**Background**

Contract sprayers and larger farms treat small, wet or steep fields that a tractor can't enter. They need a battery-powered agricultural spraying hexacopter: a six-rotor drone that carries liquid, sprays it on the crop and travels between fields in a pickup. Two people work with it, refilling it and changing packs many times a day. We plan 120 aircraft a year. It is a middle-priced working machine, so cost matters, but not above reliability.

**Goals**

- Carry 16 litres of spray liquid, a payload of 16 kg.
- Hover for ten minutes with a full tank.
- Spray at least 3 L/min, at up to 3.5 bar.
- Fold by hand, without tools, and stand on its own gear when folded. No arm may drop when it is let go.
- Fit, folded, within 1.2 x 1.2 m in plan, propellers included. Stand no higher than 700 mm, open or folded.
- Weigh no more than 25 kg with batteries and an empty tank, so that two people can lift it.

**Constraints**

- Supply is 44.4 V, from the 22.2 V, 22 Ah packs that operators already own. Each is 200 x 61 x 91 mm and weighs 2.65 kg.
- It must take standard flat-fan spray tips with a 15 mm flange and 8 mm flats.
- Each motor mounting must take 150 N of upward thrust.
- The landing gear must survive a touchdown at 1.5 m/s with a full tank, without permanent bending.
- It works outdoors in spray, rain and mud, in air of up to 40 °C, and is rinsed daily. Crop chemicals reach every outer surface.
- The satellite receiver needs a clear view of the sky.
- Processes and suppliers are open.

**Design reasoning**

## What 16 litres asks of the rotors

I estimate 22 kg ready to fly, so a full aircraft weighs 38 kg, or 373 N: 62 N a rotor. Two packs in series hold 44.4 V x 22 Ah = 977 Wh. Ten minutes on 80% of that allows 4.7 kW.

Slow, large propellers are the way to stay under it. With 736 mm discs, the air needs √(62 / (2 x 1.2 x 0.425)) = 7.8 m/s, which is 2.9 kW for six. At about 63% from pack to air, that becomes 4.6 kW.

The rotors stand on a ring of 825 mm radius. Neighbours are then also 825 mm apart, which leaves 89 mm between tips.

## Getting 1.65 m of motors into a pickup

| Choice | Option | Result |
|---|---|---|
| Fold | **Down**, hinge at 430 mm | About 1,050 x 950 mm over the folded blades; thrust closes the joint |
| | Sideways | About 1,040 mm over the motors; fits, but play in the pin lets the rotor rock |
| | Up | Motors at 518 + 395 = 913 mm; too high, and thrust opens the joint |
| Packs | **In a recess in the tank's top** | Low and central; slide in from one end |
| | On the roof | 585 + 91 = 676 mm before any tray, and they cover the satellite receiver |
| Nozzles | **Under the motors** | No extra structure |
| | On a boom | The same 1,650 mm spread exceeds 1.2 m, so it needs a fold of its own |

Folding down ties arm length to height. The pin is 488 mm above the floor and the motor 395 mm beyond it. At the full 98.8° of fold, the motor's rim still clears the floor by 41 mm. The side arms' nozzles swing in between the legs.

## A hinge that thrust holds shut

The pin lies 30 mm under the tube's axis. At 150 N the hinge carries 150 x 0.395 = 59 N m, which presses the faces together above the pin. The pin feels about 59 / 0.046 = 1.3 kN, or 23 MPa in double shear. At rest, the thumb screw carries at most the weight of the outer arm, about 1.4 kg: 5.4 N m / 0.046 m = 117 N. A landing at 16 g (4 x 1.5 kN on 38 kg) could raise that to 1.9 kN, which is to be tested.

Disc springs press two friction linings on the tongue with 1,600 N. Their drag is 2 x 0.35 x 1,600 N x 5.9 mm = 6.6 N m, so a released arm should stay put while they are dry.

| Axis | Needs | Has |
|---|---|---|
| Rotor, direct drive | 2.3 N m in hover, 3.2 at 1.4 times that thrust (estimates) | 2.5 N m rated, 4.5 peak |
| Rotor bearings, two 6901 | 150 N axial | Static rating over 1 kN |
| Arm fold | 5.4 N m to hold | 6.6 N m of drag |
| Pump | 3.8 L/min at 3.5 bar = 22 W | 60 W unit |

A reducer would add mass and wear, and the motor reaches hover torque without one. Its rating is only 9% above that estimate, so its heat in a full hover at 40 °C must be worked out.

## Carrying the arm into the centre

The tube is 35 x 1 mm. At its mount, 665 mm from the rotor, bending is 100 N m on 883 mm³, or 113 MPa. A 3.1 mm hole for the limit screw lies 6 mm inside the mount. It can triple that locally to 340 MPa, so the tubes are 7075, which yields near 500 MPa.

Each mount joins two 2 mm plates whose middles are 46 mm apart. About 2.3 kN enters each plate. A 9 mm spigot alone would bear it at 2,300 / (9 x 2) = 128 MPa, before the screws help.

## Liquid between the legs

The tank sits on two crossbars, between splayed legs. Four chocks under its curved belly carry the liquid; the screws only hold it down. Outlet and level switch share a shallow sump. Two tunnels through the tank drain the battery recess.

Six 110-015 tips pass about 0.59 L/min each at 3 bar. All fans are set across the track.

For landing I allow 1.5 kN a leg. Between skid and crossbar the leg runs 81 mm sideways, so it bends with 122 N m on 296 mm³, or 410 MPa. That again asks for 7075. The skids are only 6061: where soft ground bears on their pads, centred 73 mm outside the tees, they see 1,500 x 73 / 296 = 370 MPa against a yield near 275. They must be 7075 too. In the crossbars, liquid and packs at 16 g make 840 N x 119 mm / 227 mm³ = 440 MPa; the tank's own weight must still be added.

## Materials and processes at 120 a year

This volume pays for simple moulds, not for die casting.

| Pieces | Material | Process and what it asks |
|---|---|---|
| Upper, lower and pump plates | 7075 | Laser cut; flat |
| Hinge halves | 7075 | Milled; reamed pin holes |
| Mounts, pods | 6061 | Milled; open pockets |
| Motor bases, bells, stalks | 6061 | Turned, then drilled |
| Arm tubes, legs, crossbars | 7075 | Sawn, drilled, anodised |
| Blades | PA6-GF30 | Injection moulded; root cored to even the wall |
| Hinge liners | Acetal | Injection moulded; draft |
| Root seals, cable bushes | EPDM | Rubber moulded |
| Gear tees, tank chocks | PA12 | Printed; no tooling |
| Tank | HDPE | Rotationally moulded; even wall, large radii |
| Tank necks | HDPE | Turned, spin-welded |
| Canopy | ASA | Thermoformed and routed |

Stators, magnets, bearings, pump, valves, tips, connectors, sensors, straps, stop button and hose fittings are bought.

## Keeping water out and leads whole

The motors are open and drain over the pod's closed deck. Each speed controller is potted below that deck, on a cover that serves as its heat sink. A foam lip seals the centre floor to the canopy.

Hover draws 4,600 / 44.4 = 104 A, or 17 A an arm, through 60 A connectors. The battery plugs carry all 104 A on a rating of 110 A, which is passed once the packs sag below 4,600 / 110 = 41.8 V, so they must be larger. Folding lengthens the leads' path by 30 mm x 1.72 rad = 52 mm. The leads therefore lie in each tube as an open coil that gives this length and takes it back. Plastic liners cover the hinge's edges. Hoses run along the arms in cable ties.

## Building and servicing it

1. Fit the tank with inserts, necks and tray, and clamp it to crossbars and pump plate.
2. Bolt on the two gear sides, then the centre floor and roof.
3. Build each arm complete, slide it into its mount, clamp it and plug it in through the roof's hatch.
4. Fit the flight controller, hoses, blade straps, canopy with its stop button, and propellers, then the packs.

An arm comes off as a unit. The tank comes out only when the gear is taken apart, which I accept for a compact frame.

## Check against the brief

| Target | Verdict |
|---|---|
| 16 L, 16 kg | To be tested; estimated 16.4 L |
| Ten minutes' hover, full | Missed at 40 °C, and to be tested in cooler air; 977 x 0.8 / 4,600 = 10.2 min leaves almost no margin. Air at 40 °C is 6% thinner and takes 3% more power: 9.9 min, a miss. Would the buyer accept a smaller fill on such days? By these estimates 15.5 L gives 10.1 min, so a hover in hot air must set it |
| 3 L/min | To be tested; about 3.5 at 3 bar |
| 3.5 bar | To be tested on hoses and joints |
| 1.2 x 1.2 m folded | Met with the blades strapped in along the arms. Their tips stand 94 mm outside the hinge pins: 2 x (430 + 94) = 1,050 mm one way, and 2 x (524 x cos 30° + 42 x sin 30°) = 950 mm the other |
| 700 mm high | Met: 604 mm open, 599 mm folded, over the stop button |
| Fold without tools, stand on the gear | Met: one strap and six turns of a captive screw an arm, and folded motors clear the floor by 41 mm |
| No dropping arm | Missed until the hinges are firmer; drag is only 1.2 times the need, and wet linings lose grip. Under a friction of 0.35 x 5.4 / 6.6 = 0.29 the arm sinks. Springs and linings must be sized on friction measured wet, which makes folding stiffer |
| 25 kg | To be weighed; budget 20.8 kg, estimate 22.0 kg |
| 150 N a mounting | To be tested; the worked stresses hold for a single pull, but the split clamps' grip and fatigue at the limit screw's hole must still be worked out |
| Landing at 1.5 m/s | Missed on soft ground until the skids are 7075. Then to be tested, with the crossbars worked out first; ½ x 38 x 1.5² = 43 J against an estimated 60 J at yield |
| Packs, 44.4 V, standard tips | Met: 2 x 22.2 V; 2 x 61 mm of packs in a 128 mm tray, 200 mm in a 222 mm recess; 15 mm flange in a 15.3 mm pocket, 8 mm flats in an 8.2 mm slot |
| Clear sky for the receiver | Met: only the plastic canopy is above it |
| Wet use, mud, rinsing, crop chemicals, 40 °C | To be tested, once the outer materials are checked against the chemicals and the heat of motors and speed controllers is worked out |
| Middle price | Not costed; to be priced at 120 a year before release |

Weak spots:

- Pitched 10°, the outlet runs dry with a wedge of about ½ x 19 x 110 x 200 mm = 0.2 L left in the tank's low end. On level ground it runs back to the sump, and a cock under the outlet drains it through a hose, which keeps leftover chemical off the hands.
- The arms have no fuses, as is usual in such aircraft, since a blown one stops a rotor in flight. A shorted lead is left to the packs' protection boards. It must still be checked that the operators' packs have them, and that they trip on a short but never at the motors' peak current.
- The battery plugs are the only isolator. A latching stop button on the canopy keeps all six motors dead while someone refills or plugs in packs: as long as it is down, or its lead is broken, the flight controller won't arm them. It is read only while they are disarmed, so it can't trip in flight, and turning rotors must first be stopped by radio. It works through software and doesn't cut the current.
- Folded rotors turn freely, and loose blades would swing down to the floor. So a strap on each arm ties both blades to the tube before the arm is folded. The way round all three is about 330 mm, and the strap is 400 mm long. In flight it is wound round the tube and its hose.
- At 60 A the speed controllers overheat within seconds, so their software times that current and eases it back before they do.

## Hinges, skids and plugs still to be changed

The model that follows doesn't yet have the firmer hinges, stronger skids or larger battery plugs. They hold up its release, and so does the buyer's answer about hot days.

design.py (build123d, millimetres) builds the pieces and their assembly, and ends with product, the parts list, where each made piece names the folder of its shop programs. Its other words: bodies: what moves as one, the first standing still; joins: how the copies of a body hold; joints: a tree, each at 0 in the pose drawn; stops: copies that meet at the end of a range; cables: drawn only; order: each copy with the way it comes from, and how far; show: about six seconds of the product at work; carries: the load of its use; yearly: how many are made in a year; spec: the ratings, loads, sizes and flows of such a product; drives: what moves each axis; tools: tool points with their payload; balances: it walks, flies, swims or balances. Part 1 of 4:

FILE: design.py
"""Six-rotor crop sprayer with a 16 litre tank and arms that fold downward."""
import functools
import math

from build123d import *


# ---- Layout. An arm's own frame has x outward along the tube, and z = 0 on its axis.
ARM_COUNT = 6
ARM_Z = 518
HINGE_R = 430
ROTOR_R = 825
PROP_ANGLES = (93, 82, 94, 87, 91, 88)  # of each hub to its arm
TAP_DRILL = {3: 2.5, 4: 3.3, 5: 4.2, 6: 5.0}
CLEAR = {3: 3.4, 4: 4.5, 5: 5.5}
FLOAT_HOLE, FLOAT_WASHER = 6.5, (4.3, 12, 1.6)  # an M4 screw floats 1.25 mm each way, to find its insert in the moulded tank
BREATHER_HOLE, BREATHER_D, BREATHER_T = 2, 8, 0.3  # a membrane over the hole passes air and no water
EDGE = 0.5  # lead-in chamfers
GASKET_SQUEEZE = 0.3  # gaskets are drawn free, this far into what presses them
CUSHION_T, CUSHION_GAP = 2.5, 2  # a rubber washer that serves as a spring, drawn free, and the gap that squeezes it

TUBE_D, TUBE_WALL = 35, 1
TUBE_ROOT_R = 87
LIMIT_HOLE = 3.1  # the limit screws clock the tubes within 0.2 degrees each
LEVELLING_HOLE = CLEAR[3]  # lets the pod roll 0.65 degrees either way: it is levelled to the frame, then clamped
SIDE_HOLE = 4  # the side screws stand free in the tube, and keep it from drawing out of a slack clamp
TUBE_DRAIN_D, TUBE_DRAIN_BACK = 3, 29.5  # from a sleeve's mouth: the inner tube empties through the fork's slit, the outer one through the pod's
TIE_RADII = (275, 628)
BLADE_STRAP_R, BLADE_STRAP_W, BLADE_STRAP_ROLL = 612, 20, 5  # ties the folded blades to the tube; in flight it is wound round tube and hose
POWER_LEAD_D, SIGNAL_LEAD_D, LEAD_GRIP = 4.2, 2.2, 0.3
ARM_LEADS = [(3.6, -1.5, POWER_LEAD_D), (-3.6, -1.5, POWER_LEAD_D), (0, 4, SIGNAL_LEAD_D)]  # (y, z, diameter) of plus, minus and signal
BRAID_D, COIL_R, COIL_PITCH = 10, 11, 128  # the leads are twisted in a braided sleeve, which lies in each tube as an open coil
CABLE_BUSH_RIM, CABLE_BUSH_NOSE, CABLE_BUSH_WALL, CABLE_BUSH_BOSS = 5, 3, 2, 16

PLATE_T = 2
PLATE_FLAT, PLATE_HALF = 160, 33  # the upper plate
FLOOR_GAP, RIM_SEAL_T, RIM_SEAL_LAP, RIM_SEAL_PRESS = 3, 3, 5, 1.5  # the lower plate closes the canopy, and a foam lip on its rim fills the gap
FLOOR_BREATHER = (0, 88)  # for the barometer
FRAME_HALF = 22  # from the arms' plane to each plate
MOUNT_RADII, MOUNT_POST, MOUNT_W = (90, 154), 12, 40  # an arm's mount has two posts from plate to plate
MOUNT_WEB, MOUNT_BLEND, MOUNT_SPIGOT, SPIGOT_LEAD = 12, 3, 9, 0.3  # webs join the posts, and a spigot leads the arm's moment into each plate
MOUNT_SCREW_Y, MOUNT_TAP, MOUNT_DRILL = 16, 7.5, 9
MOUNT_EAR, MOUNT_EAR_R, MOUNT_CLAMP_Y, MOUNT_CLAMP_TAP, MOUNT_SLIT_L = 29, 6.5, 24, 13, 30
DOWEL_D, DOWEL_L = 4, 8
HATCH_FLAT, HATCH_HALF = 78, 30
POST_D = 8
CANOPY_POST_L, BOARD_POST_L, DECK_SPACER_L = 20, 10, 16
CANOPY_POSTS = [(x, y) for x in (-137, 137) for y in (-13, 13)]
BOARD_FLAT, BOARD_T = 60, 2
BOARD_POSTS = [(x, y) for x in (-17, 17) for y in (-24, 24)]
DECK_SIZE = (48, 64)
MOTOR_SOCKET, SOCKET_PIN_R, SOCKET_PIN_PITCH = (8.1, 15.5, 8), 50, 7.2  # XT60, upright under the hatch
SOCKET_NOSE, PLUG_H = 7, 18
POWER_SOCKETS = [(x, 126) for x in (-16, 16)]
POWER_SOCKET, POWER_SOCKET_PITCH, POWER_FLANGE = (13, 25), 34, (19, 42)  # QS8 panel socket
LEAD_HOLE, PUMP_LEAD_HOLE, LEAD_HOLE_D = (-88, 51), (-156, 36), 18
PUMP_LEAD_D, FLOOR_LEAD_PCD = 2.4, 8

# ---- Canopy: rows of (z, arm face's radius, its half width, side face's radius, its half width)
CANOPY_WALL, CANOPY_WASHER_T = 1.7, 0.5
CANOPY_LAND = FRAME_HALF + PLATE_T + CANOPY_POST_L + CANOPY_WALL
CANOPY_ROWS = [(-30, 181, 39, 164, 50), (34, 177.5, 37, 160.5, 49), (CANOPY_LAND, 158, 31, 143, 44)]
DOME_ROWS = [(38, 23), (70, -5)]  # z, and growth of the dome's outline there
DOME_FRONT, DOME_BACK, DOME_SIDE = (84, -114, -125), (76, 106, 123), (107, -10)
NOSE_BOW, NOSE_BLEND = 1, 40  # the front is two facets, which meet in a soft ridge
DOME_TOP, DOME_CROWN_R = 67, 1200
NOTCH_D = 50
STOP_D, STOP_DEPTH, STOP_NUT, STOP_SAG = 16, 18, (21, 3), 0.05  # the stop button stands on the dome's crown, which falls by the sag out to its nut's rim
SEAL_D, SEAL_FLANGE, SEAL_L, SEAL_R = 57, 2.5, 8, 183.3
APRON_T, APRON_TOP = 2, 18.5  # fills the notch from under the tube to the rim, flush with the wall inside, where the floor's seal runs

# ---- Split sleeve that grips a tube, on both hinge halves and on the pod
SLEEVE_D, SLEEVE_BORE, CABLE_BORE = 40, 35.1, 29
RIDGE_Z, RIDGE_W = 22.5, 10
RIB_Y, RIB_W, SIDE_SCREW_BACK = 20.5, 9, 6  # a flat rib along each side; on the outer tube's two sleeves it carries a screw
LUG_Z, LUG_W, LUG_L, LUG_BLEND = -31, 17, 16, 6.5
SLIT_W, SLIT_L = 3, 32
CLAMP_SCREW_Z = -26
LIMIT_BACK = 24  # the limit screw, from the sleeve's mouth

# ---- Arm hinge, about the middle of its butting faces; the way it folds, and its lock
HINGE_L, FLANGE_T, HINGE_SEAT, BORE_LEAD = 56, 9, 10, 1
FLANGE_HALF, EAR_Y, EAR_Z, EAR_FOOT, EAR_R = 29.5, 23, 16, 10, 3
LINER_WALL, LINER_FLANGE_T, LINER_BACK = 2.5, 1.5, 0.3  # a plastic liner covers each half's bore and edge, held by the tube's end
LINER_FLAT = 16.6  # keeps the gate's scar off the sleeve's bore
TUBE_SEAT = HINGE_SEAT + LINER_FLANGE_T
PIN_Z, PIN_D, BUSH_D = -30, 6, 8
KNUCKLE, KNUCKLE_R = 8.5, 8  # half its height, and its round nose
TAIL = 21  # the tongue's lug reaches this far under the pin, and carries the bumper that ends the fold
BUMPER_D, BUMPER_H, BUMPER_EDGE, BUMPER_HOLE, BUMPER_DROP = 12, 7, 1, 5, 15
WASHER_T = 1.6
FORK_W, TONGUE_W, ROOT_R, PIN_L = 31, 12, 2.2, 35
# Disc springs under the pin's head press a sliding shoe, and with it two friction linings, on the tongue. The nut is set to 1,600 N:
# 6.6 N m of drag against the arm's 5.4, so that the arm stays where it is left while the linings are dry
LINING_D, LINING_T = 16, 1.6
SHOE_T, SHOE_PLAY, SHOE_BOSS_D, SHOE_PROUD, SHOE_LIP = 1.5, 0.5, 9, 0.8, (2, 12, 3)  # its lip lies behind the cheek, and keeps it from turning
DISC_BORE, DISC_D, DISC_T, DISC_NEST, DISC_STACK = 6.2, 15, 0.7, 3, 4.4  # three nested each way, 5 high when free
FORK_SLOT = TONGUE_W + 2 * LINING_T  # without the shoe's room
LOCATOR_PROUD, LOCATOR_HOLE = 3, 4.3
BUMPER_TOE = (BUMPER_H - BUMPER_EDGE, BUMPER_DROP + BUMPER_D / 2 - BUMPER_EDGE)  # from the pin to the round of its far edge, which meets the fork's sleeve
FOLD = 90 + math.degrees(math.asin((-PIN_Z - SLEEVE_D / 2 - BUMPER_EDGE) / math.hypot(*BUMPER_TOE)) - math.atan2(*BUMPER_TOE))
FINGER_Y, FINGER_END, FINGER_L, FINGER_PLAY = 20.8, 35, 9.5, 0.3  # the tongue's finger reaches past the fork's flange and carries the lock screw
KNOB_D, KNOB_L, LOCK_X, LOCK_D, LOCK_PITCH = 14, 7, -4, 6, 1
LOCK_TIP_D, LOCK_TIP_L, LOCK_NOSE_D, LOCK_NOSE_L = 3.9, 5.8, 1.5, 2  # the cone finds its hole from 2 mm aside, and draws the arm up
LOCK_Y = FINGER_END + CUSHION_GAP  # the tip bears in the fork, and a rubber washer under the knob keeps the screw from shaking loose
LOCK_TURNS = 6  # the arm is then free, and the thread's end meets the keeper pin
LOCK_WAIST_D, LOCK_COLLAR, LOCK_ROOM_D, LOCK_ROOM_L = 4, 3.2, 6.5, 4.5
KEEPER_D, KEEPER_L, KEEPER_Y, KEEPER_UP = 2, 18, 32.6, 3.1  # a spring pin beside the screw's waist makes it captive
LOCK_HOLE_D, LOCK_HOLE_L, LOCK_HOLE_POINT, LOCK_SINK_D = 4, 4.8, 1.14, 5.6

# ---- Motor pod, about the rotor's axis
POD_D, POD_HALF, POD_DECK, POD_WALL = 88, 20, 4, 2
POD_NECK, POD_NECK_HALF, POD_MOUTH, POD_SEAT = -50, 22, -86, -47
POD_WAY = -36
POD_RINGS, POD_RING_W, POD_RING_DEPTH, POD_RING_RUN_OUT = (0, -10), 1.5, 0.5, 10  # two grooves round the pod
LOBE_R, LOBE_BLEND, COVER_PCD, COVER_TAP, COVER_DRILL = 3.5, 5.5, 79, 8, 10
DECK_PAD_D, DECK_SKIN = 48, 2.5  # the deck is full thick under the motor's screws only
WELL_D, WELL_DEPTH, WELL_BOSS_D, WELL_FLOOR, PILOT_SEAT = 18, 8, 27, 1.5, 2.6  # a blind well takes the shaft's retainer, so the deck is closed
WAVE_SEAT = PILOT_SEAT + 1  # a recess of the bearing's diameter centres the wave spring before the motor goes on
PHASE_D, PHASE_R, PHASE_ANGLES, PHASE_TURN = 3.2, 33.2, (-11, 0, 11), 90
COVER_T, PEDESTAL_D, PEDESTAL_H = 2.5, 66, 3
POD_GASKET_T, POD_GASKET_GAP = 1, 0.8  # drawn free, and as the screws squeeze it
POD_BREATHER = (0, -34)  # the pod's only opening, sheltered by the motor
POTTING_OVER, POTTING_PLAY = 3, 0.4  # over the board, and from the pod's wall
PAD_T, PAD_D = 0.5, 68  # cut from ceramic-filled silicone sheet of 3 W/(m K)
ESC_D, ESC_FLAT, ESC_T, ESC_PAD_R = 80, 34.4, 1.6, 37.2
ESC_HOLES = [(0, -30), (0, 30)]

# ---- Motor, z = 0 on the pod's deck
BEARING_BORE, BEARING_D, BEARING_W, BEARING_SPLIT = 12, 24, 6, 15.8  # 6901
PILOT_D, PILOT_L = 28, 2.5
FOOT_D, FOOT_PCD, FOOT_VENT, FOOT_TAP, FOOT_DRILL = 52, 36, 7, 10, 13
FOOT_DRAIN_W, FOOT_DRAIN_H = 4, 1.5  # lets water out of the vents, over the deck
STATOR_Z, STATOR_D, STATOR_BORE, STATOR_H, STATOR_SLOTS, END_TURNS = 6, 81, 46, 20, 36, 2
BASE_H, LIP_T, LIP_D = 25, 1.5, 21.5
UPPER_BEARING_Z = BASE_H - LIP_T - BEARING_W
LOWER_BEARING_Z = -2
TIGHT_SEAT, SLIDING_SEAT = BEARING_D - 0.01, BEARING_D + 0.01  # M7 for the upper bearing, H7 for the lower one
SPACER_D, SPACER_L = 15.5, UPPER_BEARING_Z - LOWER_BEARING_Z - BEARING_W  # between the inner rings
WAVE_BORE, WAVE_D, WAVE_T, WAVE_PRESS = 19.5, 23.5, 0.4, 0.2  # preloads both bearings by the lower one's outer ring
MOTOR_D, MOTOR_H = 89, 33
YOKE_BORE, YOKE_Z, YOKE_H = 86, 4, 27
MAGNET_BORE, POLES = 82, 42
BELL_H, BELL_WEB, BELL_BOSS, BELL_NOSE = 6.5, 2, 34, 15.5
BELL_VENT, BELL_VENT_PCD = 5, 52
PUTTY_W, PUTTY_T, PUTTY_ARC = 3, 1.5, 45  # two dabs of 14 g mm in the bell's corner are set round until, with yoke and magnets, it is within 3 g mm
SHAFT_HEAD_D, SHAFT_HEAD_H = 16, 3
SHAFT_L = MOTOR_H - LOWER_BEARING_Z - 0.6  # ends short, so that the retainer clamps the inner rings and their spacer
RETAINER_D, RETAINER_T = 15.5, 2
PRESS = 0.04

# ---- Propeller, z = 0 on the bell
PIVOT_R, HUB_W, HUB_T, HUB_BLOCK, HUB_RELIEF = 32, 26, 11.5, 34, 3
HUB_SCREWS = [(x, y) for x in (-10.5, 10.5) for y in (-7.5, 7.5)]
HUB_CAP_T, HUB_CAP_BORE, HUB_BORE, HUB_SEAT = 3, 10, 14, SHAFT_HEAD_H + 0.5
HUB_WINDOW, HUB_WINDOW_X = (9, 9), 20.5
BLADE_MATCH = 15  # g mm: blades are weighed on a moment scale and paired
# The built propeller is brought within 5 g mm on a balancer, by a longer or shorter screw (3 to 8 mm, or none) in each end of its hub.
TRIM_R, TRIM_L = 41, 5  # grade G6.3 allows the whole rotor 11 g mm
ROOT_T, ROOT_L, ROOT_HOLE, PIVOT_BUSH_D = 10, 14, 8.2, 8
ROOT_SKIN, ROOT_STRAP, ROOT_RIM, ROOT_CORE_L = 3.2, 3.7, 2.8, 42  # the root is cored from below, which leaves a strap round the bush
ROOT_RUN_OUT = 2.5  # degrees: the skin thickens outward, so the pockets fade into the blade's face without a notch
BLADE_SWING = 90
ROOT_GAP = ROOT_T + 2 * WASHER_T + CUSHION_GAP  # the screw clamps the bush, and a rubber washer sets the blade's friction
ROOT_Z = WASHER_T + ROOT_T / 2
BLADE_EDGE = 1.0
# Rows from the pivot: (x, leading edge, trailing edge, thickness, pitch, rise of the pitch axis)
BLADE_SHOULDER = [(28, 13.5, -25, 6.5, 9, 0.6), (36, 14, -37, 4.8, 15, 1.8), (46, 14, -45, 4.5, 20, 2.6), (58, 14, -50, 4.5, 23, 3.0), (72, 14, -51, 4.5, 24, 3.0)]
BLADE_SPAN = [BLADE_SHOULDER[-1], (109, 13.5, -45, 4.4, 21, 2.7), (154, 13, -38, 4.1, 18, 2.2), (200, 12.5, -31, 3.7, 15.5, 1.6),
              (245, 12, -24, 3.2, 13.5, 1.1), (290, 11, -17, 2.7, 12, 0.5), (336, 10, -10, 2.2, 10.5, 0)]
BLADE_CAMBER = 0.035

# ---- Nozzle, z = 0 under the pod's cover
STALK_L, STALK_D, STALK_BORE = 70, 16, 7
STALK_FLANGE_D, STALK_FLANGE_T, STALK_PCD = 35, 3, 27
STALK_FOOT_D, STALK_FOOT_L = 20, 16
INLET_Z, INLET_FLAT, INLET_FLAT_L, INLET_THREAD_L, COLLAR_L = -14, 8.6, 14, 6, 22  # a collar gives the hose fitting its thread
VALVE_THREAD, VALVE_THREAD_L = 12, 9  # M12 x 1
VALVE_D, VALVE_L, VALVE_BOSS_Z, VALVE_FOOT, VALVE_FOOT_L = 18, 39, -14, 16, 12  # M16 x 1.5 at its foot
AIM_NUT_FLATS, AIM_NUT_H, ADAPTER_GRIP = 20, 4, 7  # the adapter is turned until the fan lies across the track, and its nut locks it there
ADAPTER_D, ADAPTER_COLLAR, ADAPTER_L = 20, 9, 22
BAYONET_D, BAYONET_LUG, BAYONET_Z, BAYONET_TURN = 18, (22, 5, 3), 5, 90  # quarter-turn nozzle cap
TIP_FLANGE_D, TIP_FLANGE_T, TIP_D, TIP_FLATS, TIP_L = 15, 2.5, 11, 8, 12  # flat-fan tip with the standard 15 mm flange and 8 mm flats
STRAINER_T, TIP_GASKET_T, TIP_GASKET_BORE = 1, 2, 10  # the strainer's flange is sunk in the adapter, so that the gasket bears on the rim round it
CAP_D, CAP_H, CAP_WING, CAP_SKIRT = 25, 11.5, 16, 7

# ---- Landing gear. A leg's own frame has z along it, from the skid's axis.
LEG_D, BAR_D, GEAR_WALL = 18, 16, 1.5
SKID_X, SKID_L, LEG_Y, SPLAY = 316, 466, 70, 22
SKID_PAD_D, SKID_PAD_BORE, SKID_PAD_L = 30, 17.5, 144
SKID_Z = SKID_PAD_D / 2
BAR_Z = 216
TEE_WALL, TEE_RUN, TEE_REACH, TEE_PLAY, TEE_PAD_D = 4, 36, 48, 0.3, 9
TEE_BOLT_HALF = 14
SKID_TEE = dict(branch=LEG_D, angle=90, seat=13, bolt=32)
BAR_TEE = dict(branch=BAR_D, angle=90 + SPLAY, seat=16, bolt=33)
SOCKET_D, SOCKET_L, SOCKET_DEPTH, SOCKET_BORE, SOCKET_BOLT = 28, 48, 26, 18.1, 12
SOCKET_SCREWS = [(9, 0), (-2.5, 7.5), (-2.5, -7.5)]
FRAME_UNDER = ARM_Z - FRAME_HALF - PLATE_T
LEG_TOP = (FRAME_UNDER - SKID_Z) / math.cos(math.radians(SPLAY))
LEG_L = LEG_TOP - SOCKET_L + SOCKET_DEPTH - SKID_TEE["seat"]
LEG_BAR = (BAR_Z - SKID_Z) / math.cos(math.radians(SPLAY))
SOCKET_X = SKID_X - LEG_TOP * math.sin(math.radians(SPLAY))
BAR_HALF = SKID_X - LEG_BAR * math.sin(math.radians(SPLAY)) - BAR_TEE["seat"]
BAR_CLAMP = dict(bore=BAR_D, width=40, height=15, thick=11, pitch=28)
BAR_CLAMP_X, BAR_CLAMP_GAP = 48, 0.5  # each half stands back, so that the screws squeeze the tube

# ---- Tank, z = 0 under its belly
INSERT_D, INSERT_L, INSERT_THREAD_L, INSERT_FLANGE_D, INSERT_FLANGE_T = 8, 12, 10.5, 12, 1
NEST_DEPTH = INSERT_L - INSERT_FLANGE_T + 1  # each insert is pressed hot into a blind moulded nest, so the wall stays whole
TANK_Z = BAR_Z + BAR_CLAMP["height"] + INSERT_FLANGE_T
TANK_WALL, TANK_EDGE = 2.5, 10
TANK_FRONT, TANK_BACK, TANK_H, TANK_TOP_HALF, TANK_FOOT_HALF, BELLY_R = -202, 190, 143, 163, 157, 92
CHEEK_FRONT, CHEEK_BACK, CHEEK_HALF, CHEEK_H = -92, 160, 132, 188
SNOUT_END, SNOUT_HALF, SNOUT_Z = 295, 62, 95
BAY_Y, BAY_W, BAY_L, BAY_Z = -18, 148, 222, 92
DRAINS, DRAIN_R, DRAIN_WAIST_R = (-104, 70), 12, 11  # two moulded tunnels drain the bay, and tie its floor to the belly
SUMP, SUMP_DEPTH, SUMP_DRAFT, SUMP_R = (128, 82), 16, 20, 20
LEG_GROOVE_X, LEG_GROOVE_R = 172, 24  # room for the legs
FILLER_Y, FILLER_D, OUTLET_D, NECK_PITCH = 236, 80, 40, 2  # M80 x 2 and M40 x 2
NECK_H, NECK_FLANGE, NECK_FLANGE_T, NECK_RELIEF = 18, 6, 3, 3
NECK_WALL, NECK_BEAD, NECK_LEAD, NECK_STEP = 7, 1.2, 2, 2.5  # a narrow bead bites the gasket under a hand's torque; the basket hangs on the step inside it
NECK_SPIGOT = 4  # a side under the thread, in the tank's wall
BELLY_X = TANK_FOOT_HALF - BELLY_R * math.tan(math.atan2(TANK_H, TANK_TOP_HALF - TANK_FOOT_HALF) / 2)  # where the belly starts to curve
CHOCK_X, CHOCK_L, CHOCK_HALF, CHOCK_BOLT = 100, 32, 12.5, (18, 13.5)
BELLY_INSERTS = [(x, y + d * BAR_CLAMP["pitch"] / 2) for x in (-BAR_CLAMP_X, BAR_CLAMP_X) for y in (-LEG_Y, LEG_Y) for d in (-1, 1)]
LEVEL_X, LEVEL_EAR, LEVEL_SCREWS = -39, 3, [(0, -16), (0, 16)]  # under the sump, beside the outlet
TRAY_SCREWS = [(x, y) for x in (-45, 45) for y in (-88, 88)]
GASKET_T, LID_WALL, LID_T, OUTLET_T = 2, 4, 4, 9
PORT_D, PORT_PITCH = 13.2, 1.337  # G1/4

# ---- Batteries and pump
PACK, PACK_LEAD_Y = (61, 200, 91), 80  # the leads leave behind the rear strap
TRAY_T, TRAY_BEND, TRAY_HALF, TRAY_L, TRAY_H = 1.5, 1.5, 64, 196, 26
TRAY_PAD, TRAY_PAD_Y = (118, 40, 6), 77
STRAP_Y, STRAP_W, STRAP_T, STRAP_SLOT_Z, STRAP_LAP = 48, 25, 1.5, 15, 90
PUMP_PLATE_Z = BAR_Z - BAR_CLAMP["height"] - PLATE_T
PUMP_AT, PUMP_HEAD, PUMP_PORT = (-182, -12), (46, 60, 52), 38
PUMP_INLET_D, PUMP_OUTLET_D = 10.5, 6.5
PRESSURE_SWITCH_AT, PRESSURE_SWITCH_D, PRESSURE_SWITCH_DROP, PUMP_TAB = (-11, -18), 24, 84, (9, 16, 98)  # the switch and its guard hang under the head
PUMP_SCREWS = [(x, y) for x in (-12, 12) for y in (-20, 20)]
METER_AT, METER_EAR, METER_SCREWS = (-98, 76), 3, [(-14, -20), (14, -20)]
BRANCH_ALONG, BRANCH_OUT = 385, 17  # the three-way branches on the rear legs
HOSE_D, HOSE_TURN = 6, 55


def polar(radius, angle):
    return radius * math.cos(math.radians(angle)), radius * math.sin(math.radians(angle))


def circle_of(diameter, angles):
    return [polar(diameter / 2, a) for a in angles]


def turned(point, angle):
    x, y = point
    c, s = polar(1, angle)
    return x * c - y * s, x * s + y * c


def on_every_arm(*points):
    return [turned(p, 60 * k) for k in range(ARM_COUNT) for p in points]


def tangent_point(point, radius, side):
    """Where a line from the point touches a circle about the origin."""
    return polar(radius, math.degrees(math.atan2(point[1], point[0]) + side * math.acos(radius / math.hypot(*point))))


def half_section(points):
    """The face that is revolved about z, from (r, z) corners."""
    with BuildSketch(Plane.XZ) as sketch:
        Polygon(*points, align=None)
    return sketch.sketch


def ring_section(bore, outside, length, edge=0):
    r, big = bore / 2, outside / 2
    if not edge:
        return [(r, 0), (big, 0), (big, length), (r, length)]
    return [(r, 0), (big - edge, 0), (big, edge), (big, length - edge), (big - edge, length), (r, length)]


def hexagon_outline(flat, half, radius):
    """Six faces that look along the arms, joined by six others."""
    with BuildSketch() as sketch:
        Polygon(*[turned((flat, y), 60 * k) for k in range(ARM_COUNT) for y in (-half, half)], align=None)
        fillet(sketch.vertices(), radius)
    return sketch.sketch


def creases(part):
    """The edges at which two faces meet at an angle."""
    faces = {}
    for face in part.faces():
        for edge in face.edges():
            faces.setdefault(edge, []).append(face)
    return [e for e, pair in faces.items() if len(pair) == 2 and pair[0].normal_at(e @ 0.5).get_angle(pair[1].normal_at(e @ 0.5)) > 10]


UP = (Align.CENTER, Align.CENTER, Align.MIN)
DOWN = (Align.CENTER, Align.CENTER, Align.MAX)
ALONG_X, ALONG_Y = (0, 90, 0), (-90, 0, 0)
CROSS_ANGLES = (45, 135, 225, 315)
COVER_SCREWS = circle_of(COVER_PCD, CROSS_ANGLES)
FOOT_SCREWS = circle_of(FOOT_PCD, (0, 90, 180, 270))
FOOT_VENTS = circle_of(FOOT_PCD, CROSS_ANGLES)
STALK_SCREWS = circle_of(STALK_PCD, (0, 120, 240))
BELL_VENTS = circle_of(BELL_VENT_PCD, range(0, 360, 60))
PHASE_HOLES, ESC_PHASE_PADS = circle_of(2 * PHASE_R, [PHASE_TURN + a for a in PHASE_ANGLES]), circle_of(2 * ESC_PAD_R, PHASE_ANGLES)
ESC_POWER_PADS, ESC_SIGNAL_PAD = circle_of(2 * ESC_PAD_R, (170, 190)), (-ESC_PAD_R, 0)  # plus first, here and on the distribution board
BATTERY_PADS, PUMP_PADS, MODULE_PADS = [(-6, 50), (6, 50)], [turned((x, 58), 60) for x in (-2.3, 2.3)], [(-2.3, -58), (2.3, -58)]
SOCKET_PINS = [turned((SOCKET_PIN_R, d * SOCKET_PIN_PITCH / 2), 60 * k) for k in range(ARM_COUNT) for d in (-1, 1)]
PIVOTS, TRIM_HOLES = [(PIVOT_R, 0), (-PIVOT_R, 0)], [(TRIM_R, 0), (-TRIM_R, 0)]
FLOOR_LEADS = list(zip(circle_of(FLOOR_LEAD_PCD, range(0, 360, 72)), [PUMP_LEAD_D] * 2 + [SIGNAL_LEAD_D] * 3))  # pump plus and minus; signals of pump, meter and level switch
MOUNT_BACK, MOUNT_FRONT = MOUNT_RADII[0] - MOUNT_POST / 2, MOUNT_RADII[1] + MOUNT_POST / 2
MOUNT_UNDER = [(r, d * MOUNT_SCREW_Y) for r in MOUNT_RADII for d in (-1, 1)]
MOUNT_OVER, MOUNT_CLAMP, MOUNT_LIMIT, MOUNT_PILOT = MOUNT_UNDER[:3], (MOUNT_RADII[1], MOUNT_CLAMP_Y), (MOUNT_RADII[1], 0), (MOUNT_RADII[0], 0)
LEG_SCREWS = [(s * (SOCKET_X + x), s * (leg + y)) for s in (1, -1) for leg in (-LEG_Y, LEG_Y) for x, y in SOCKET_SCREWS]
POWER_SCREWS = [(x, y + d * POWER_SOCKET_PITCH / 2) for x, y in POWER_SOCKETS for d in (-1, 1)]


# ======== Centre frame

def canopy_corners(arm, arm_half, side, side_half):
    return [turned((r, d * half), 60 * k + a) for k in range(ARM_COUNT) for r, half, a in ((arm, arm_half, 0), (side, side_half, 30)) for d in (-1, 1)]


def floor_outline(gap, radius):
    """Follows the canopy's wall inside, at the height of the lower plate."""
    rim, wall, _ = CANOPY_ROWS
    share = (-FRAME_HALF - rim[0]) / (wall[0] - rim[0])
    with BuildSketch() as sketch:
        Polygon(*canopy_corners(*(a + (b - a) * share for a, b in zip(rim[1:], wall[1:]))), align=None)
        offset(amount=-CANOPY_WALL - gap, kind=Kind.INTERSECTION)
        fillet(sketch.vertices(), radius)
    return sketch.sketch


def make_lower_plate():
    with BuildPart() as plate:
        extrude(floor_outline(FLOOR_GAP, 3), amount=PLATE_T)
        with BuildSketch():
            with Locations(*on_every_arm(*MOUNT_UNDER), *LEG_SCREWS):
                Circle(CLEAR[4] / 2)
            with Locations(*on_every_arm(MOUNT_PILOT)):
                Circle(MOUNT_SPIGOT / 2 + 0.1)
            with Locations(*BOARD_POSTS, *POWER_SCREWS):
                Circle(CLEAR[3] / 2)
            with Locations(*POWER_SOCKETS):
                RectangleRounded(POWER_SOCKET[0] + 0.6, POWER_SOCKET[1] + 0.6, 1)
            with Locations(LEAD_HOLE):
                Circle(LEAD_HOLE_D / 2)
            with Locations(FLOOR_BREATHER):
                Circle(BREATHER_HOLE / 2)
        extrude(amount=PLATE_T, mode=Mode.SUBTRACT)
    return plate.part


def make_rim_seal():
    """Closed-cell, stuck on the lower plate's rim, and drawn free into the canopy's wall."""
    outside, inside = floor_outline(-RIM_SEAL_PRESS, 5), floor_outline(FLOOR_GAP + RIM_SEAL_LAP, 3)
    with BuildPart() as seal:
        extrude(outside, amount=RIM_SEAL_T)
        extrude(inside, amount=RIM_SEAL_T, mode=Mode.SUBTRACT)
    return seal.part


def make_socket_gasket():
    with BuildPart() as seal:
        with BuildSketch():
            RectangleRounded(*POWER_FLANGE, 3)
            RectangleRounded(*POWER_SOCKET, 2, mode=Mode.SUBTRACT)
            with GridLocations(1, POWER_SOCKET_PITCH, 1, 2):
                Circle(CLEAR[3] / 2, mode=Mode.SUBTRACT)
        extrude(amount=POD_GASKET_T)
    return seal.part


def make_upper_plate():
    with BuildPart() as plate:
        extrude(hexagon_outline(PLATE_FLAT, PLATE_HALF, 8), amount=PLATE_T)
        extrude(hexagon_outline(HATCH_FLAT, HATCH_HALF, 10), amount=PLATE_T, mode=Mode.SUBTRACT)
        with BuildSketch():
            with Locations(*on_every_arm(*MOUNT_OVER, MOUNT_CLAMP)):
                Circle(CLEAR[4] / 2)
            with Locations(*on_every_arm(MOUNT_PILOT)):
                Circle(MOUNT_SPIGOT / 2 + 0.1)
            with Locations(*CANOPY_POSTS, *on_every_arm(MOUNT_LIMIT)):
                Circle(CLEAR[3] / 2)
            with Locations(*[polar(118, a) for a in (30, 150, 210, 330)]):
                Circle(22)  # hand holes over the leg screws
            with PolarLocations(sum(MOUNT_RADII) / 2 - 3, ARM_COUNT):
                RectangleRounded(24, 36, 8)  # lighten it over the mounts
        extrude(amount=PLATE_T, mode=Mode.SUBTRACT)
    return plate.part


def mount_outline():
    """Seen from above, with the ear for the clamp screw."""
    with BuildSketch() as sketch:
        Polygon((MOUNT_BACK, -MOUNT_W / 2), (MOUNT_FRONT, -MOUNT_W / 2), (MOUNT_FRONT, MOUNT_EAR), (MOUNT_FRONT - MOUNT_POST, MOUNT_EAR),
                (MOUNT_FRONT - MOUNT_POST, MOUNT_W / 2), (MOUNT_BACK, MOUNT_W / 2), align=None)
        fillet([v for v in sketch.vertices() if abs(v.Y - MOUNT_W / 2) < 0.1 and v.X > MOUNT_RADII[0]], MOUNT_EAR_R)
    return sketch.sketch


def make_arm_mount():
    """Takes an arm's tube from outside, in the arm's own frame. One side is slit, and the screw in its ear draws it shut."""
    window, r = MOUNT_FRONT - MOUNT_BACK - 2 * MOUNT_POST, SLEEVE_BORE / 2
    with BuildPart() as mount:
        extrude(mount_outline(), amount=FRAME_HALF, both=True)
        with BuildSketch(Plane.XZ):
            with Locations(*[(sum(MOUNT_RADII) / 2, d * (MOUNT_WEB + FRAME_HALF / 2)) for d in (-1, 1)]):
                RectangleRounded(window, FRAME_HALF, MOUNT_BLEND)
        extrude(amount=MOUNT_W, both=True, mode=Mode.SUBTRACT)
        with BuildSketch():
            with Locations(MOUNT_PILOT):
                Circle(MOUNT_SPIGOT / 2)
        extrude(amount=FRAME_HALF + PLATE_T, both=True)
        chamfer([e for e in mount.edges() if abs(e.center().Z) > FRAME_HALF + PLATE_T - 0.01], SPIGOT_LEAD)
        with BuildSketch():
            Polygon((MOUNT_FRONT, 0), (MOUNT_FRONT, r + EDGE), (MOUNT_FRONT - EDGE, r), (TUBE_ROOT_R, r), (TUBE_ROOT_R, CABLE_BORE / 2), (MOUNT_BACK, CABLE_BORE / 2), (MOUNT_BACK, 0), align=None)
        revolve(axis=Axis.X, mode=Mode.SUBTRACT)
        with BuildSketch(Plane.XZ):
            with Locations((MOUNT_FRONT, 0)):
                SlotOverall(2 * MOUNT_SLIT_L, SLIT_W)
        extrude(amount=-MOUNT_EAR, mode=Mode.SUBTRACT)
        for points, way in ((MOUNT_OVER, 1), (MOUNT_UNDER, -1)):
            with Locations(*[(x, y, way * FRAME_HALF) for x, y in points]):
                Cylinder(2, 2 * MOUNT_TAP, mode=Mode.SUBTRACT)
                Cylinder(TAP_DRILL[4] / 2, 2 * MOUNT_DRILL, mode=Mode.SUBTRACT)
        with Locations(MOUNT_CLAMP):
            Cylinder(CLEAR[4] / 2, FRAME_HALF, align=UP, mode=Mode.SUBTRACT)
            Cylinder(2, MOUNT_CLAMP_TAP, align=DOWN, mode=Mode.SUBTRACT)
            Hole(TAP_DRILL[4] / 2)
        with Locations(MOUNT_LIMIT):
            Cylinder(1.5, FRAME_HALF, align=UP, mode=Mode.SUBTRACT)
    return mount.part


def make_bar_clamp():
    """Half of a clamp for a crossbar along x."""
    bore, width, height, thick, pitch = BAR_CLAMP.values()
    with BuildPart() as half:
        with BuildSketch(Plane.YZ):
            with Locations((0, (height + BAR_CLAMP_GAP) / 2)):
                Rectangle(width, height - BAR_CLAMP_GAP)
            Circle(bore / 2, mode=Mode.SUBTRACT)
        extrude(amount=thick / 2, both=True)
        with Locations((0, -pitch / 2), (0, pitch / 2)):
            Cylinder(FLOAT_HOLE / 2, height, align=UP, mode=Mode.SUBTRACT)
    return half.part


def post_section(length, bore=3):
    return ring_section(bore, POST_D, length, EDGE)


def make_canopy_post():
    with BuildPart() as post:
        revolve(half_section(post_section(CANOPY_POST_L)))
    return post.part


def make_board_post():
    with BuildPart() as post:
        revolve(half_section(post_section(BOARD_POST_L)))
    return post.part


def make_deck_spacer():
    with BuildPart() as post:
        revolve(half_section(post_section(DECK_SPACER_L, CLEAR[3])))
    return post.part


def make_controller_deck():
    with BuildPart() as deck:
        with BuildSketch():
            RectangleRounded(*DECK_SIZE, 7)
            with Locations(*BOARD_POSTS):
                Circle(CLEAR[3] / 2, mode=Mode.SUBTRACT)
        extrude(amount=PLATE_T)
    return deck.part


def make_distribution_board():
    with BuildPart() as board:
        with BuildSketch():
            RegularPolygon(BOARD_FLAT, ARM_COUNT, major_radius=False, rotation=30)
            for points, hole in ((BOARD_POSTS, 3.2), (BATTERY_PADS, 4.4), (SOCKET_PINS, 4.5)):
                with Locations(*points):
                    Circle(hole / 2, mode=Mode.SUBTRACT)
        extrude(amount=BOARD_T)
    return board.part


def canopy_section(z, arm, arm_half, side, side_half, inset):
    with BuildSketch(Plane.XY.offset(z)) as sketch:
        Polygon(*canopy_corners(arm, arm_half, side, side_half), align=None)
        fillet(sketch.vertices(), 5)
        if inset:
            offset(amount=-inset)
    return sketch.sketch


def dome_section(z, grow):
    (fx, fy, nose), (bx, by, tail), (sx, sy) = DOME_FRONT, DOME_BACK, DOME_SIDE
    g = 0.75 * grow
    with BuildSketch(Plane.XY.offset(z)) as sketch:
        with BuildLine():
            SagittaArc((-fx - g, fy - grow), (0, nose - grow), -NOSE_BOW)
            SagittaArc((0, nose - grow), (fx + g, fy - grow), -NOSE_BOW)
            ThreePointArc((fx + g, fy - grow), (sx + grow, sy), (bx + g, by + grow))
            ThreePointArc((bx + g, by + grow), (0, tail + grow), (-bx - g, by + grow))
            ThreePointArc((-bx - g, by + grow), (-sx - grow, sy), (-fx - g, fy - grow))
        make_face()
        fillet([v for v in sketch.vertices() if abs(v.X) > 1], 14)
        fillet(sketch.vertices().sort_by(Axis.Y)[0], NOSE_BLEND)
    return sketch.sketch


@functools.cache
def canopy_body(inset=0.0):
    """The canopy filled solid; with an inset, the room under it."""
    rim, wall, land = CANOPY_ROWS
    with BuildPart() as body:
        loft([canopy_section(*rim, inset), canopy_section(wall[0] - 0.6 * inset, *wall[1:], inset),
              canopy_section(land[0] - inset, *land[1:], 0.3 * inset)], ruled=True)
        with BuildPart():
            loft([dome_section(z, grow - 1.3 * inset) for z, grow in DOME_ROWS], ruled=True)
            with Locations((0, 0, DOME_TOP - DOME_CROWN_R)):
                Sphere(DOME_CROWN_R - inset, rotation=(90, 0, 0), mode=Mode.INTERSECT)
    return body.part


def make_canopy():
    with BuildPart() as canopy:
        add(canopy_body())
        add(canopy_body(CANOPY_WALL), mode=Mode.SUBTRACT)
        for k in range(ARM_COUNT):
            with BuildSketch(Plane.YZ.rotated((0, 0, 60 * k)).offset(CANOPY_ROWS[0][1] - 12)):
                Circle(NOTCH_D / 2)
                Rectangle(NOTCH_D, NOTCH_D, align=(Align.CENTER, Align.MAX))
            extrude(amount=20, mode=Mode.SUBTRACT)
        with Locations(*CANOPY_POSTS):
            Cylinder(CLEAR[4] / 2, DOME_TOP, align=UP, mode=Mode.SUBTRACT)
        Cylinder(STOP_D / 2 + 0.1, 2 * DOME_TOP, align=UP, mode=Mode.SUBTRACT)
    return canopy.part


def make_root_seal():
    grip, neck = TUBE_D / 2 - 0.5, NOTCH_D / 2 + 0.4  # drawn free
    with BuildPart() as seal:
        revolve(half_section([(grip, 0), (SEAL_D / 2 - 1, 0), (SEAL_D / 2, -1), (SEAL_D / 2, -SEAL_FLANGE), (neck, -SEAL_FLANGE), (neck - 0.2, -SEAL_L),
                              (neck - 2, -SEAL_L), (neck - 2.4, -SEAL_FLANGE), (grip + 2.4, -SEAL_FLANGE), (grip + 2, -SEAL_L), (grip, -SEAL_L)]))
        with BuildSketch(Plane.XY.offset(-SEAL_FLANGE)):
            Rectangle(-CANOPY_ROWS[0][0], 2 * neck, align=(Align.MIN, Align.CENTER))
            Circle(grip + 1, mode=Mode.SUBTRACT)
        extrude(amount=-APRON_T)
        with Locations((APRON_TOP, 0, -SEAL_FLANGE - APRON_T)):
            Box(SEAL_D, SEAL_D, SEAL_L, align=(Align.MIN, Align.CENTER, Align.MAX), mode=Mode.SUBTRACT)
    return seal.part


# ======== Arms

INNER_TUBE_L = HINGE_R - TUBE_SEAT - TUBE_ROOT_R
OUTER_TUBE_L = ROTOR_R + POD_SEAT - HINGE_R - TUBE_SEAT
HINGE_LIMIT = HINGE_L - LIMIT_BACK
FORK_AT, TONGUE_AT, POD_AT = HINGE_R - HINGE_L - TUBE_ROOT_R, HINGE_L - TUBE_SEAT, OUTER_TUBE_L - POD_SEAT + POD_MOUTH  # each sleeve's mouth, along its tube
# Holes through one wall: (x, angle from the top, diameter)
INNER_TUBE_HOLES = [(MOUNT_LIMIT[0] - TUBE_ROOT_R, 0, LIMIT_HOLE), (FORK_AT + LIMIT_BACK, 0, LIMIT_HOLE), (FORK_AT + TUBE_DRAIN_BACK, 180, TUBE_DRAIN_D)]
OUTER_TUBE_HOLES = [(TONGUE_AT - LIMIT_BACK, 0, LIMIT_HOLE), (POD_AT + LIMIT_BACK, 0, LEVELLING_HOLE), (POD_AT + TUBE_DRAIN_BACK, 180, TUBE_DRAIN_D),
                    *[(x, side, SIDE_HOLE) for x in (TONGUE_AT - SIDE_SCREW_BACK, POD_AT + SIDE_SCREW_BACK) for side in (90, 270)]]


def arm_tube(length, holes):
    with BuildPart() as tube:
        with BuildSketch(Plane.YZ):
            Circle(TUBE_D / 2)
            Circle(TUBE_D / 2 - TUBE_WALL, mode=Mode.SUBTRACT)
        extrude(amount=length)
        for x, angle, d in holes:
            with Locations((x, 0, 0)):
                Cylinder(d / 2, TUBE_D, rotation=(angle, 0, 0), align=UP, mode=Mode.SUBTRACT)
    return tube.part


def make_inner_tube():
    return arm_tube(INNER_TUBE_L, INNER_TUBE_HOLES)


def make_outer_tube():
    return arm_tube(OUTER_TUBE_L, OUTER_TUBE_HOLES)


def make_cable_bush():
    """Plugs a tube's end, seals the way behind it, and grips the three leads. Drawn free; z points into the tube, from its end."""
    rim, nose = TUBE_D / 2 - TUBE_WALL + GASKET_SQUEEZE, CABLE_BORE / 2 + GASKET_SQUEEZE
    inner, boss = nose - CABLE_BUSH_WALL, CABLE_BUSH_BOSS / 2
    with BuildPart() as bush:
        revolve(half_section([(0, -CABLE_BUSH_NOSE), (nose - 1, -CABLE_BUSH_NOSE), (nose, 1 - CABLE_BUSH_NOSE), (nose, 0), (rim, 0), (rim, CABLE_BUSH_RIM - 1), (rim - 1, CABLE_BUSH_RIM),
                              (inner + 1.5, CABLE_BUSH_RIM), (inner, 0), (boss + 0.3, 0), (boss, CABLE_BUSH_RIM), (0, CABLE_BUSH_RIM)]))
        for y, z, d in ARM_LEADS:
            with Locations((-z, y)):
                Hole((d - LEAD_GRIP) / 2)
    return bush.part


def sleeve_outline(x):
    """A round sleeve with a ridge above for the limit screw, a rib on each side, and a keel below for the clamp screw."""
    r = SLEEVE_D / 2
    (ty, tz), (ry, rz) = tangent_point((RIDGE_W / 2, RIDGE_Z), r, -1), tangent_point((RIB_Y, RIB_W / 2), r, 1)
    with BuildSketch(Plane.YZ.offset(x)) as sketch:
        Circle(r)
        Polygon((-ty, tz), (ty, tz), (RIDGE_W / 2, RIDGE_Z), (-RIDGE_W / 2, RIDGE_Z), align=None)
        Rectangle(LUG_W, -LUG_Z, align=(Align.CENTER, Align.MAX))
        fillet(sketch.vertices().filter_by_position(Axis.Y, -r, -r / 2), LUG_BLEND)
        fillet(sketch.vertices().group_by(Axis.Y)[0], 1.5)
        Polygon(*[(s * y, s * z) for s in (1, -1) for y, z in ((ry, -rz), (RIB_Y, -RIB_W / 2), (RIB_Y, RIB_W / 2), (ry, rz))], align=None)
    return sketch.sketch


def sleeve_cuts(mouth, seat, through, root, side_screws=True):
    """All that is cut from a sleeve whose mouth lies at x = mouth."""
    way = math.copysign(1, seat - mouth)
    r, screw = SLEEVE_BORE / 2, mouth + way * LUG_L / 2
    with BuildPart() as cuts:
        with BuildSketch():
            Polygon((mouth, 0), (mouth, r + EDGE), (mouth + way * EDGE, r), (seat, r), (seat, CABLE_BORE / 2), (through, CABLE_BORE / 2), (through, 0), align=None)
        revolve(axis=Axis.X)
        with Locations(((mouth + way * LUG_L + root) / 2, 0, -SLEEVE_D / 2)):
            Box(abs(root - mouth) - LUG_L, SLEEVE_D, SLEEVE_D, align=DOWN)
        with BuildSketch(Plane.XY.offset(-CABLE_BORE / 2)):
            with Locations((mouth, 0)):
                SlotOverall(2 * SLIT_L, SLIT_W)
        extrude(amount=LUG_Z)
        with Locations((screw, 0, CLAMP_SCREW_Z)):
            Cylinder(CLEAR[4] / 2, LUG_W, rotation=(90, 0, 0), align=UP)
            Cylinder(2, LUG_W, rotation=ALONG_Y, align=UP)
        with Locations((mouth + way * LIMIT_BACK, 0, 0)):
            Cylinder(1.5, RIDGE_Z, align=UP)
        if side_screws:
            with Locations((mouth + way * SIDE_SCREW_BACK, 0, 0)):
                Cylinder(1.5, 2 * RIB_Y, rotation=ALONG_Y)
    return cuts.part


def flange_outline(x, lugs, reach, drop):
    """The butting flange with its ears, out to y = reach on the lock's side, and the lugs (y from, y to) that carry the pin."""
    r, foot = SLEEVE_D / 2, FORK_W / 2
    lean = (EAR_FOOT + r) / (FLANGE_HALF - foot)
    with BuildSketch(Plane.YZ.offset(x)) as sketch:
        Polygon((-foot, -r), (foot, -r), (reach, min((reach - foot) * lean - r, EAR_FOOT)), (reach, RIDGE_Z), (-FLANGE_HALF, RIDGE_Z), (-FLANGE_HALF, EAR_FOOT), align=None)
        fillet(sketch.vertices().group_by(Axis.Y)[-1], EAR_R)
        for y0, y1 in lugs:
            Polygon((y0, PIN_Z - drop), (y1, PIN_Z - drop), (y1, -r), (y0, -r), align=None)
        fillet([v for v in sketch.vertices() if abs(v.Y + r) < 0.1 and 1 < abs(v.X) < foot - 1], ROOT_R)
        if len(lugs) > 1:
            fillet([v for v in sketch.vertices() if abs(v.Y + r) < 0.1 and abs(v.X) > foot - 1], 12)
    return sketch.sketch


def finger_outline():
    with BuildSketch(Plane.YZ) as sketch:
        Polygon((FINGER_Y, EAR_FOOT), (FINGER_END, EAR_FOOT), (FINGER_END, RIDGE_Z), (FINGER_Y, RIDGE_Z), align=None)
        fillet(sketch.vertices().group_by(Axis.X)[-1].sort_by(Axis.Y)[-1], EAR_R)
    return sketch.sketch


def knuckle_outline(y, way):
    """The part of a lug that stands past the butting face."""
    with BuildSketch(Plane.XZ.offset(-y)) as sketch:
        with Locations((0, PIN_Z)):
            SlotOverall(2 * KNUCKLE, 2 * KNUCKLE_R, rotation=90)
            with Locations((way * KNUCKLE_R, 0)):
                Rectangle(2 * KNUCKLE_R, 4 * KNUCKLE, mode=Mode.SUBTRACT)
    return sketch.sketch


SHOE_CHEEK = FORK_SLOT / 2 + SHOE_T + SHOE_PLAY  # from the middle to the cheek that guides the shoe
FORK_LUGS = [(-FORK_W / 2, -SHOE_CHEEK), (FORK_SLOT / 2, FORK_W / 2)]
TONGUE_LUGS = [(-TONGUE_W / 2, TONGUE_W / 2)]


def hinge_half(way, lugs, reach, drop, pin_hole):
    with BuildPart() as half:
        extrude(sleeve_outline(way * FLANGE_T), amount=HINGE_L - FLANGE_T, dir=(way, 0, 0))
        extrude(flange_outline(0, lugs, reach, drop), amount=FLANGE_T, dir=(way, 0, 0))
        for y0, y1 in lugs:
            extrude(knuckle_outline(y0, way), amount=y1 - y0, dir=(0, 1, 0))
        add(sleeve_cuts(way * HINGE_L, way * HINGE_SEAT, 0, way * FLANGE_T, way > 0), mode=Mode.SUBTRACT)
        Cone(CABLE_BORE / 2 + BORE_LEAD, CABLE_BORE / 2, BORE_LEAD, rotation=(0, way * 90, 0), align=UP, mode=Mode.SUBTRACT)
        with Locations((0, 0, PIN_Z)):
            Cylinder(pin_hole / 2, FORK_W, rotation=ALONG_Y, mode=Mode.SUBTRACT)
    return half.part

def make_hinge_fork():
    with BuildPart() as fork:
        add(hinge_half(-1, FORK_LUGS, FINGER_Y - FINGER_PLAY, KNUCKLE, PIN_D))
        with Locations((0, 0, PIN_Z)):
            Cylinder(SHOE_BOSS_D / 2, FORK_W, rotation=ALONG_Y, align=DOWN, mode=Mode.SUBTRACT)
        with Locations((LOCK_X, FINGER_Y - FINGER_PLAY, EAR_Z)):
            Cylinder(LOCK_HOLE_D / 2, LOCK_HOLE_L, rotation=ALONG_Y, align=DOWN, mode=Mode.SUBTRACT)
            Cone(0, LOCK_SINK_D / 2, LOCK_SINK_D / 2, rotation=ALONG_Y, align=DOWN, mode=Mode.SUBTRACT)
            with Locations((0, -LOCK_HOLE_L, 0)):
                Cone(0, LOCK_HOLE_D / 2 - 0.1, LOCK_HOLE_POINT, rotation=ALONG_Y, align=DOWN, mode=Mode.SUBTRACT)
        with Locations((0, -EAR_Y, EAR_Z)):
            Cylinder(DOWEL_D / 2, 2 * FLANGE_T, rotation=ALONG_X, mode=Mode.SUBTRACT)
    return fork.part


def make_hinge_tongue():
    with BuildPart() as tongue:
        add(hinge_half(1, TONGUE_LUGS, FINGER_END, TAIL, BUSH_D))
        extrude(finger_outline(), amount=FINGER_L, dir=(-1, 0, 0))
        with Locations((LOCK_X, FINGER_END, EAR_Z)):
            Cylinder(LOCK_D / 2, FINGER_END - FINGER_Y, rotation=ALONG_Y, align=DOWN, mode=Mode.SUBTRACT)
            Cylinder(LOCK_ROOM_D / 2, LOCK_ROOM_L, rotation=ALONG_Y, align=DOWN, mode=Mode.SUBTRACT)
        with Locations((0, KEEPER_Y, EAR_Z + KEEPER_UP)):
            Cylinder(KEEPER_D / 2, 2 * FINGER_L, rotation=ALONG_X, mode=Mode.SUBTRACT)
        with Locations((0, -EAR_Y, EAR_Z)):
            Cylinder(LOCATOR_HOLE / 2, 2 * FLANGE_T, rotation=ALONG_X, mode=Mode.SUBTRACT)
        with Locations((0, 0, PIN_Z - BUMPER_DROP)):
            Cylinder(BUMPER_HOLE / 2, 2 * FLANGE_T, rotation=ALONG_X, mode=Mode.SUBTRACT)
    return tongue.part


SHOE_L, SHOE_FIT = FORK_W / 2 + SHOE_PROUD - FORK_SLOT / 2, SHOE_BOSS_D - 0.04
LIP_X = -FLANGE_T - 0.1


def shoe_outline():
    with BuildSketch() as sketch:
        Circle(LINING_D / 2)
        Rectangle(SHOE_LIP[0] - LIP_X, SHOE_LIP[1], align=(Align.MAX, Align.CENTER))
        fillet([v for v in sketch.vertices() if LIP_X < v.X < 0], 3.2)
    return sketch.sketch


def make_brake_shoe():
    """z = 0 on the face that presses the lining."""
    with BuildPart() as shoe:
        extrude(shoe_outline(), amount=SHOE_T)
        with Locations((LIP_X, 0, SHOE_T)):
            Box(*SHOE_LIP, align=(Align.MAX, Align.CENTER, Align.MIN))
        Cylinder(SHOE_FIT / 2, SHOE_L, align=UP)
        chamfer(shoe.edges().group_by(Axis.Z)[-1], 0.3)
        Hole(PIN_D / 2)
    return shoe.part


def make_hinge_liner():
    """z runs from the butting face into the half. The sleeved leads slide over its round mouth as the arm folds."""
    r, end, draft = CABLE_BORE / 2 - 0.1, TUBE_SEAT, 0.15
    bore = r - LINER_WALL - draft
    with BuildPart() as liner:
        with BuildSketch(Plane.XZ) as section:
            Polygon((bore + draft, LINER_BACK), (r - draft, LINER_BACK), (r, HINGE_SEAT), (TUBE_D / 2 - 0.1, HINGE_SEAT), (TUBE_D / 2 - 0.1, end), (bore, end), (bore, HINGE_SEAT), align=None)
            fillet(section.vertices().group_by(Axis.Y)[0].sort_by(Axis.X)[0], LINER_WALL - 0.5)
            fillet(section.vertices().group_by(Axis.Y)[-1].sort_by(Axis.X)[0], LINER_FLANGE_T - 0.3)
        revolve()
        split(bisect_by=Plane.YZ.offset(LINER_FLAT), keep=Keep.BOTTOM)
    return liner.part


LOCK_THREAD = LOCK_Y - FINGER_Y - 0.2  # from the knob to the thread's front end
LOCK_WAIST = LOCK_Y - KEEPER_Y + KEEPER_D / 2 + LOCK_TURNS * LOCK_PITCH  # and to its back end
LOCK_L = LOCK_Y - FINGER_Y + LOCK_TIP_L
LOCK_SECTION = [(0, -LOCK_L), (LOCK_NOSE_D / 2, -LOCK_L), (LOCK_TIP_D / 2, LOCK_NOSE_L - LOCK_L), (LOCK_TIP_D / 2, -LOCK_THREAD), (LOCK_D / 2, EDGE - LOCK_THREAD), (LOCK_D / 2, -LOCK_WAIST),
                (LOCK_WAIST_D / 2, -LOCK_WAIST), (LOCK_WAIST_D / 2, -LOCK_COLLAR), (LOCK_D / 2 + 0.15, -LOCK_COLLAR), (LOCK_D / 2 + 0.15, 0),
                (KNOB_D / 2 - EDGE, 0), (KNOB_D / 2, EDGE), (KNOB_D / 2, KNOB_L - 1), (KNOB_D / 2 - 1, KNOB_L), (0, KNOB_L)]


def make_lock_screw():
    with BuildPart() as screw:
        revolve(half_section(LOCK_SECTION))
    return screw.part


def pod_room(z, inset=0):
    r = POD_D / 2 - POD_WALL - inset
    with BuildSketch(Plane.XY.offset(z)) as sketch:
        Circle(r)
        with Locations(*COVER_SCREWS):
            Circle(LOBE_R + inset, mode=Mode.SUBTRACT)
        fillet([v for v in sketch.vertices() if min(abs(v.X), abs(v.Y)) > 1 and math.hypot(v.X, v.Y) > r - 0.01], LOBE_BLEND - inset)
    return sketch.sketch


POD_TANGENT = tangent_point((POD_NECK, POD_NECK_HALF), POD_D / 2, -1)


def pod_outline():
    tx, ty = POD_TANGENT
    with BuildSketch() as sketch:
        Circle(POD_D / 2)
        Polygon((POD_NECK, -POD_NECK_HALF), (tx, -ty), (tx, ty), (POD_NECK, POD_NECK_HALF), align=None)
    return sketch.sketch


def pod_ring_path():
    """The middle of the cutter that makes a ring groove, from one flank round to the other."""
    end = math.degrees(math.atan2(POD_TANGENT[1], POD_TANGENT[0]))
    return CenterArc((0, 0), POD_D / 2 - POD_RING_DEPTH + POD_RING_RUN_OUT, -end, 2 * end)


def make_motor_pod():
    ring_path = pod_ring_path()
    with BuildPart() as pod:
        extrude(pod_outline(), amount=POD_HALF, both=True)
        with BuildSketch(*[Plane.XY.offset(z) for z in POD_RINGS]):
            SlotArc(ring_path, 2 * POD_RING_RUN_OUT)
        extrude(amount=POD_RING_W, mode=Mode.SUBTRACT)
        extrude(sleeve_outline(POD_MOUTH), amount=POD_NECK - POD_MOUTH)
        extrude(pod_room(-POD_HALF), amount=2 * POD_HALF - DECK_SKIN, mode=Mode.SUBTRACT)
        with Locations((0, 0, POD_HALF)):
            Cylinder(DECK_PAD_D / 2, POD_DECK, align=DOWN)
            Cylinder(WELL_BOSS_D / 2, WELL_DEPTH + WELL_FLOOR, align=DOWN)
            CounterBoreHole(WELL_D / 2, PILOT_D / 2, PILOT_SEAT, WELL_DEPTH)
            Cylinder(BEARING_D / 2, WAVE_SEAT, align=DOWN, mode=Mode.SUBTRACT)
            with Locations(POD_BREATHER):
                Cylinder(BREATHER_HOLE / 2, POD_DECK, align=DOWN, mode=Mode.SUBTRACT)
            with Locations(*FOOT_SCREWS, *PHASE_HOLES):
                Cylinder(CLEAR[4] / 2, POD_DECK, align=DOWN, mode=Mode.SUBTRACT)
        add(sleeve_cuts(POD_MOUTH, POD_SEAT, POD_WAY, POD_NECK), mode=Mode.SUBTRACT)
        with Locations(*[(x, y, -POD_HALF) for x, y in COVER_SCREWS]):
            Cylinder(1.5, COVER_TAP, align=UP, mode=Mode.SUBTRACT)
            Cylinder(TAP_DRILL[3] / 2, COVER_DRILL, align=UP, mode=Mode.SUBTRACT)
    return pod.part


def make_pod_gasket():
    with BuildPart() as seal:
        with BuildSketch():
            Circle(POD_D / 2)
            add(pod_room(0), mode=Mode.SUBTRACT)
            with Locations(*COVER_SCREWS):
                Circle(CLEAR[3] / 2, mode=Mode.SUBTRACT)
        extrude(amount=POD_GASKET_T)
    return seal.part


COVER_SECTION = [(0, 0), (POD_D / 2 - 1.2, 0), (POD_D / 2, 1.2), (POD_D / 2, COVER_T), (PEDESTAL_D / 2, COVER_T),
                 (PEDESTAL_D / 2, COVER_T + PEDESTAL_H - EDGE), (PEDESTAL_D / 2 - EDGE, COVER_T + PEDESTAL_H), (0, COVER_T + PEDESTAL_H)]


def make_pod_cover():
    """Closes the pod from below, and is the speed controller's heat sink."""
    with BuildPart() as cover:
        revolve(half_section(COVER_SECTION))
        with Locations(*COVER_SCREWS):
            Hole(CLEAR[3] / 2)
        with Locations(*ESC_HOLES, *STALK_SCREWS):
            Hole(1.5)
    return cover.part


def make_thermal_pad():
    with BuildPart() as pad:
        with BuildSketch():
            Circle(PAD_D / 2)
            with Locations(*ESC_HOLES):
                Circle(2, mode=Mode.SUBTRACT)
        extrude(amount=PAD_T)
    return pad.part


def make_speed_controller():
    with BuildPart() as board:
        with BuildSketch():
            Circle(ESC_D / 2)
            Rectangle(2 * ESC_FLAT, 2 * ESC_FLAT, rotation=45, mode=Mode.INTERSECT)
            for points, hole in ((ESC_HOLES, 3.2), (ESC_POWER_PADS + ESC_PHASE_PADS, 3)):
                with Locations(*points):
                    Circle(hole / 2, mode=Mode.SUBTRACT)
        extrude(amount=ESC_T)
    return board.part
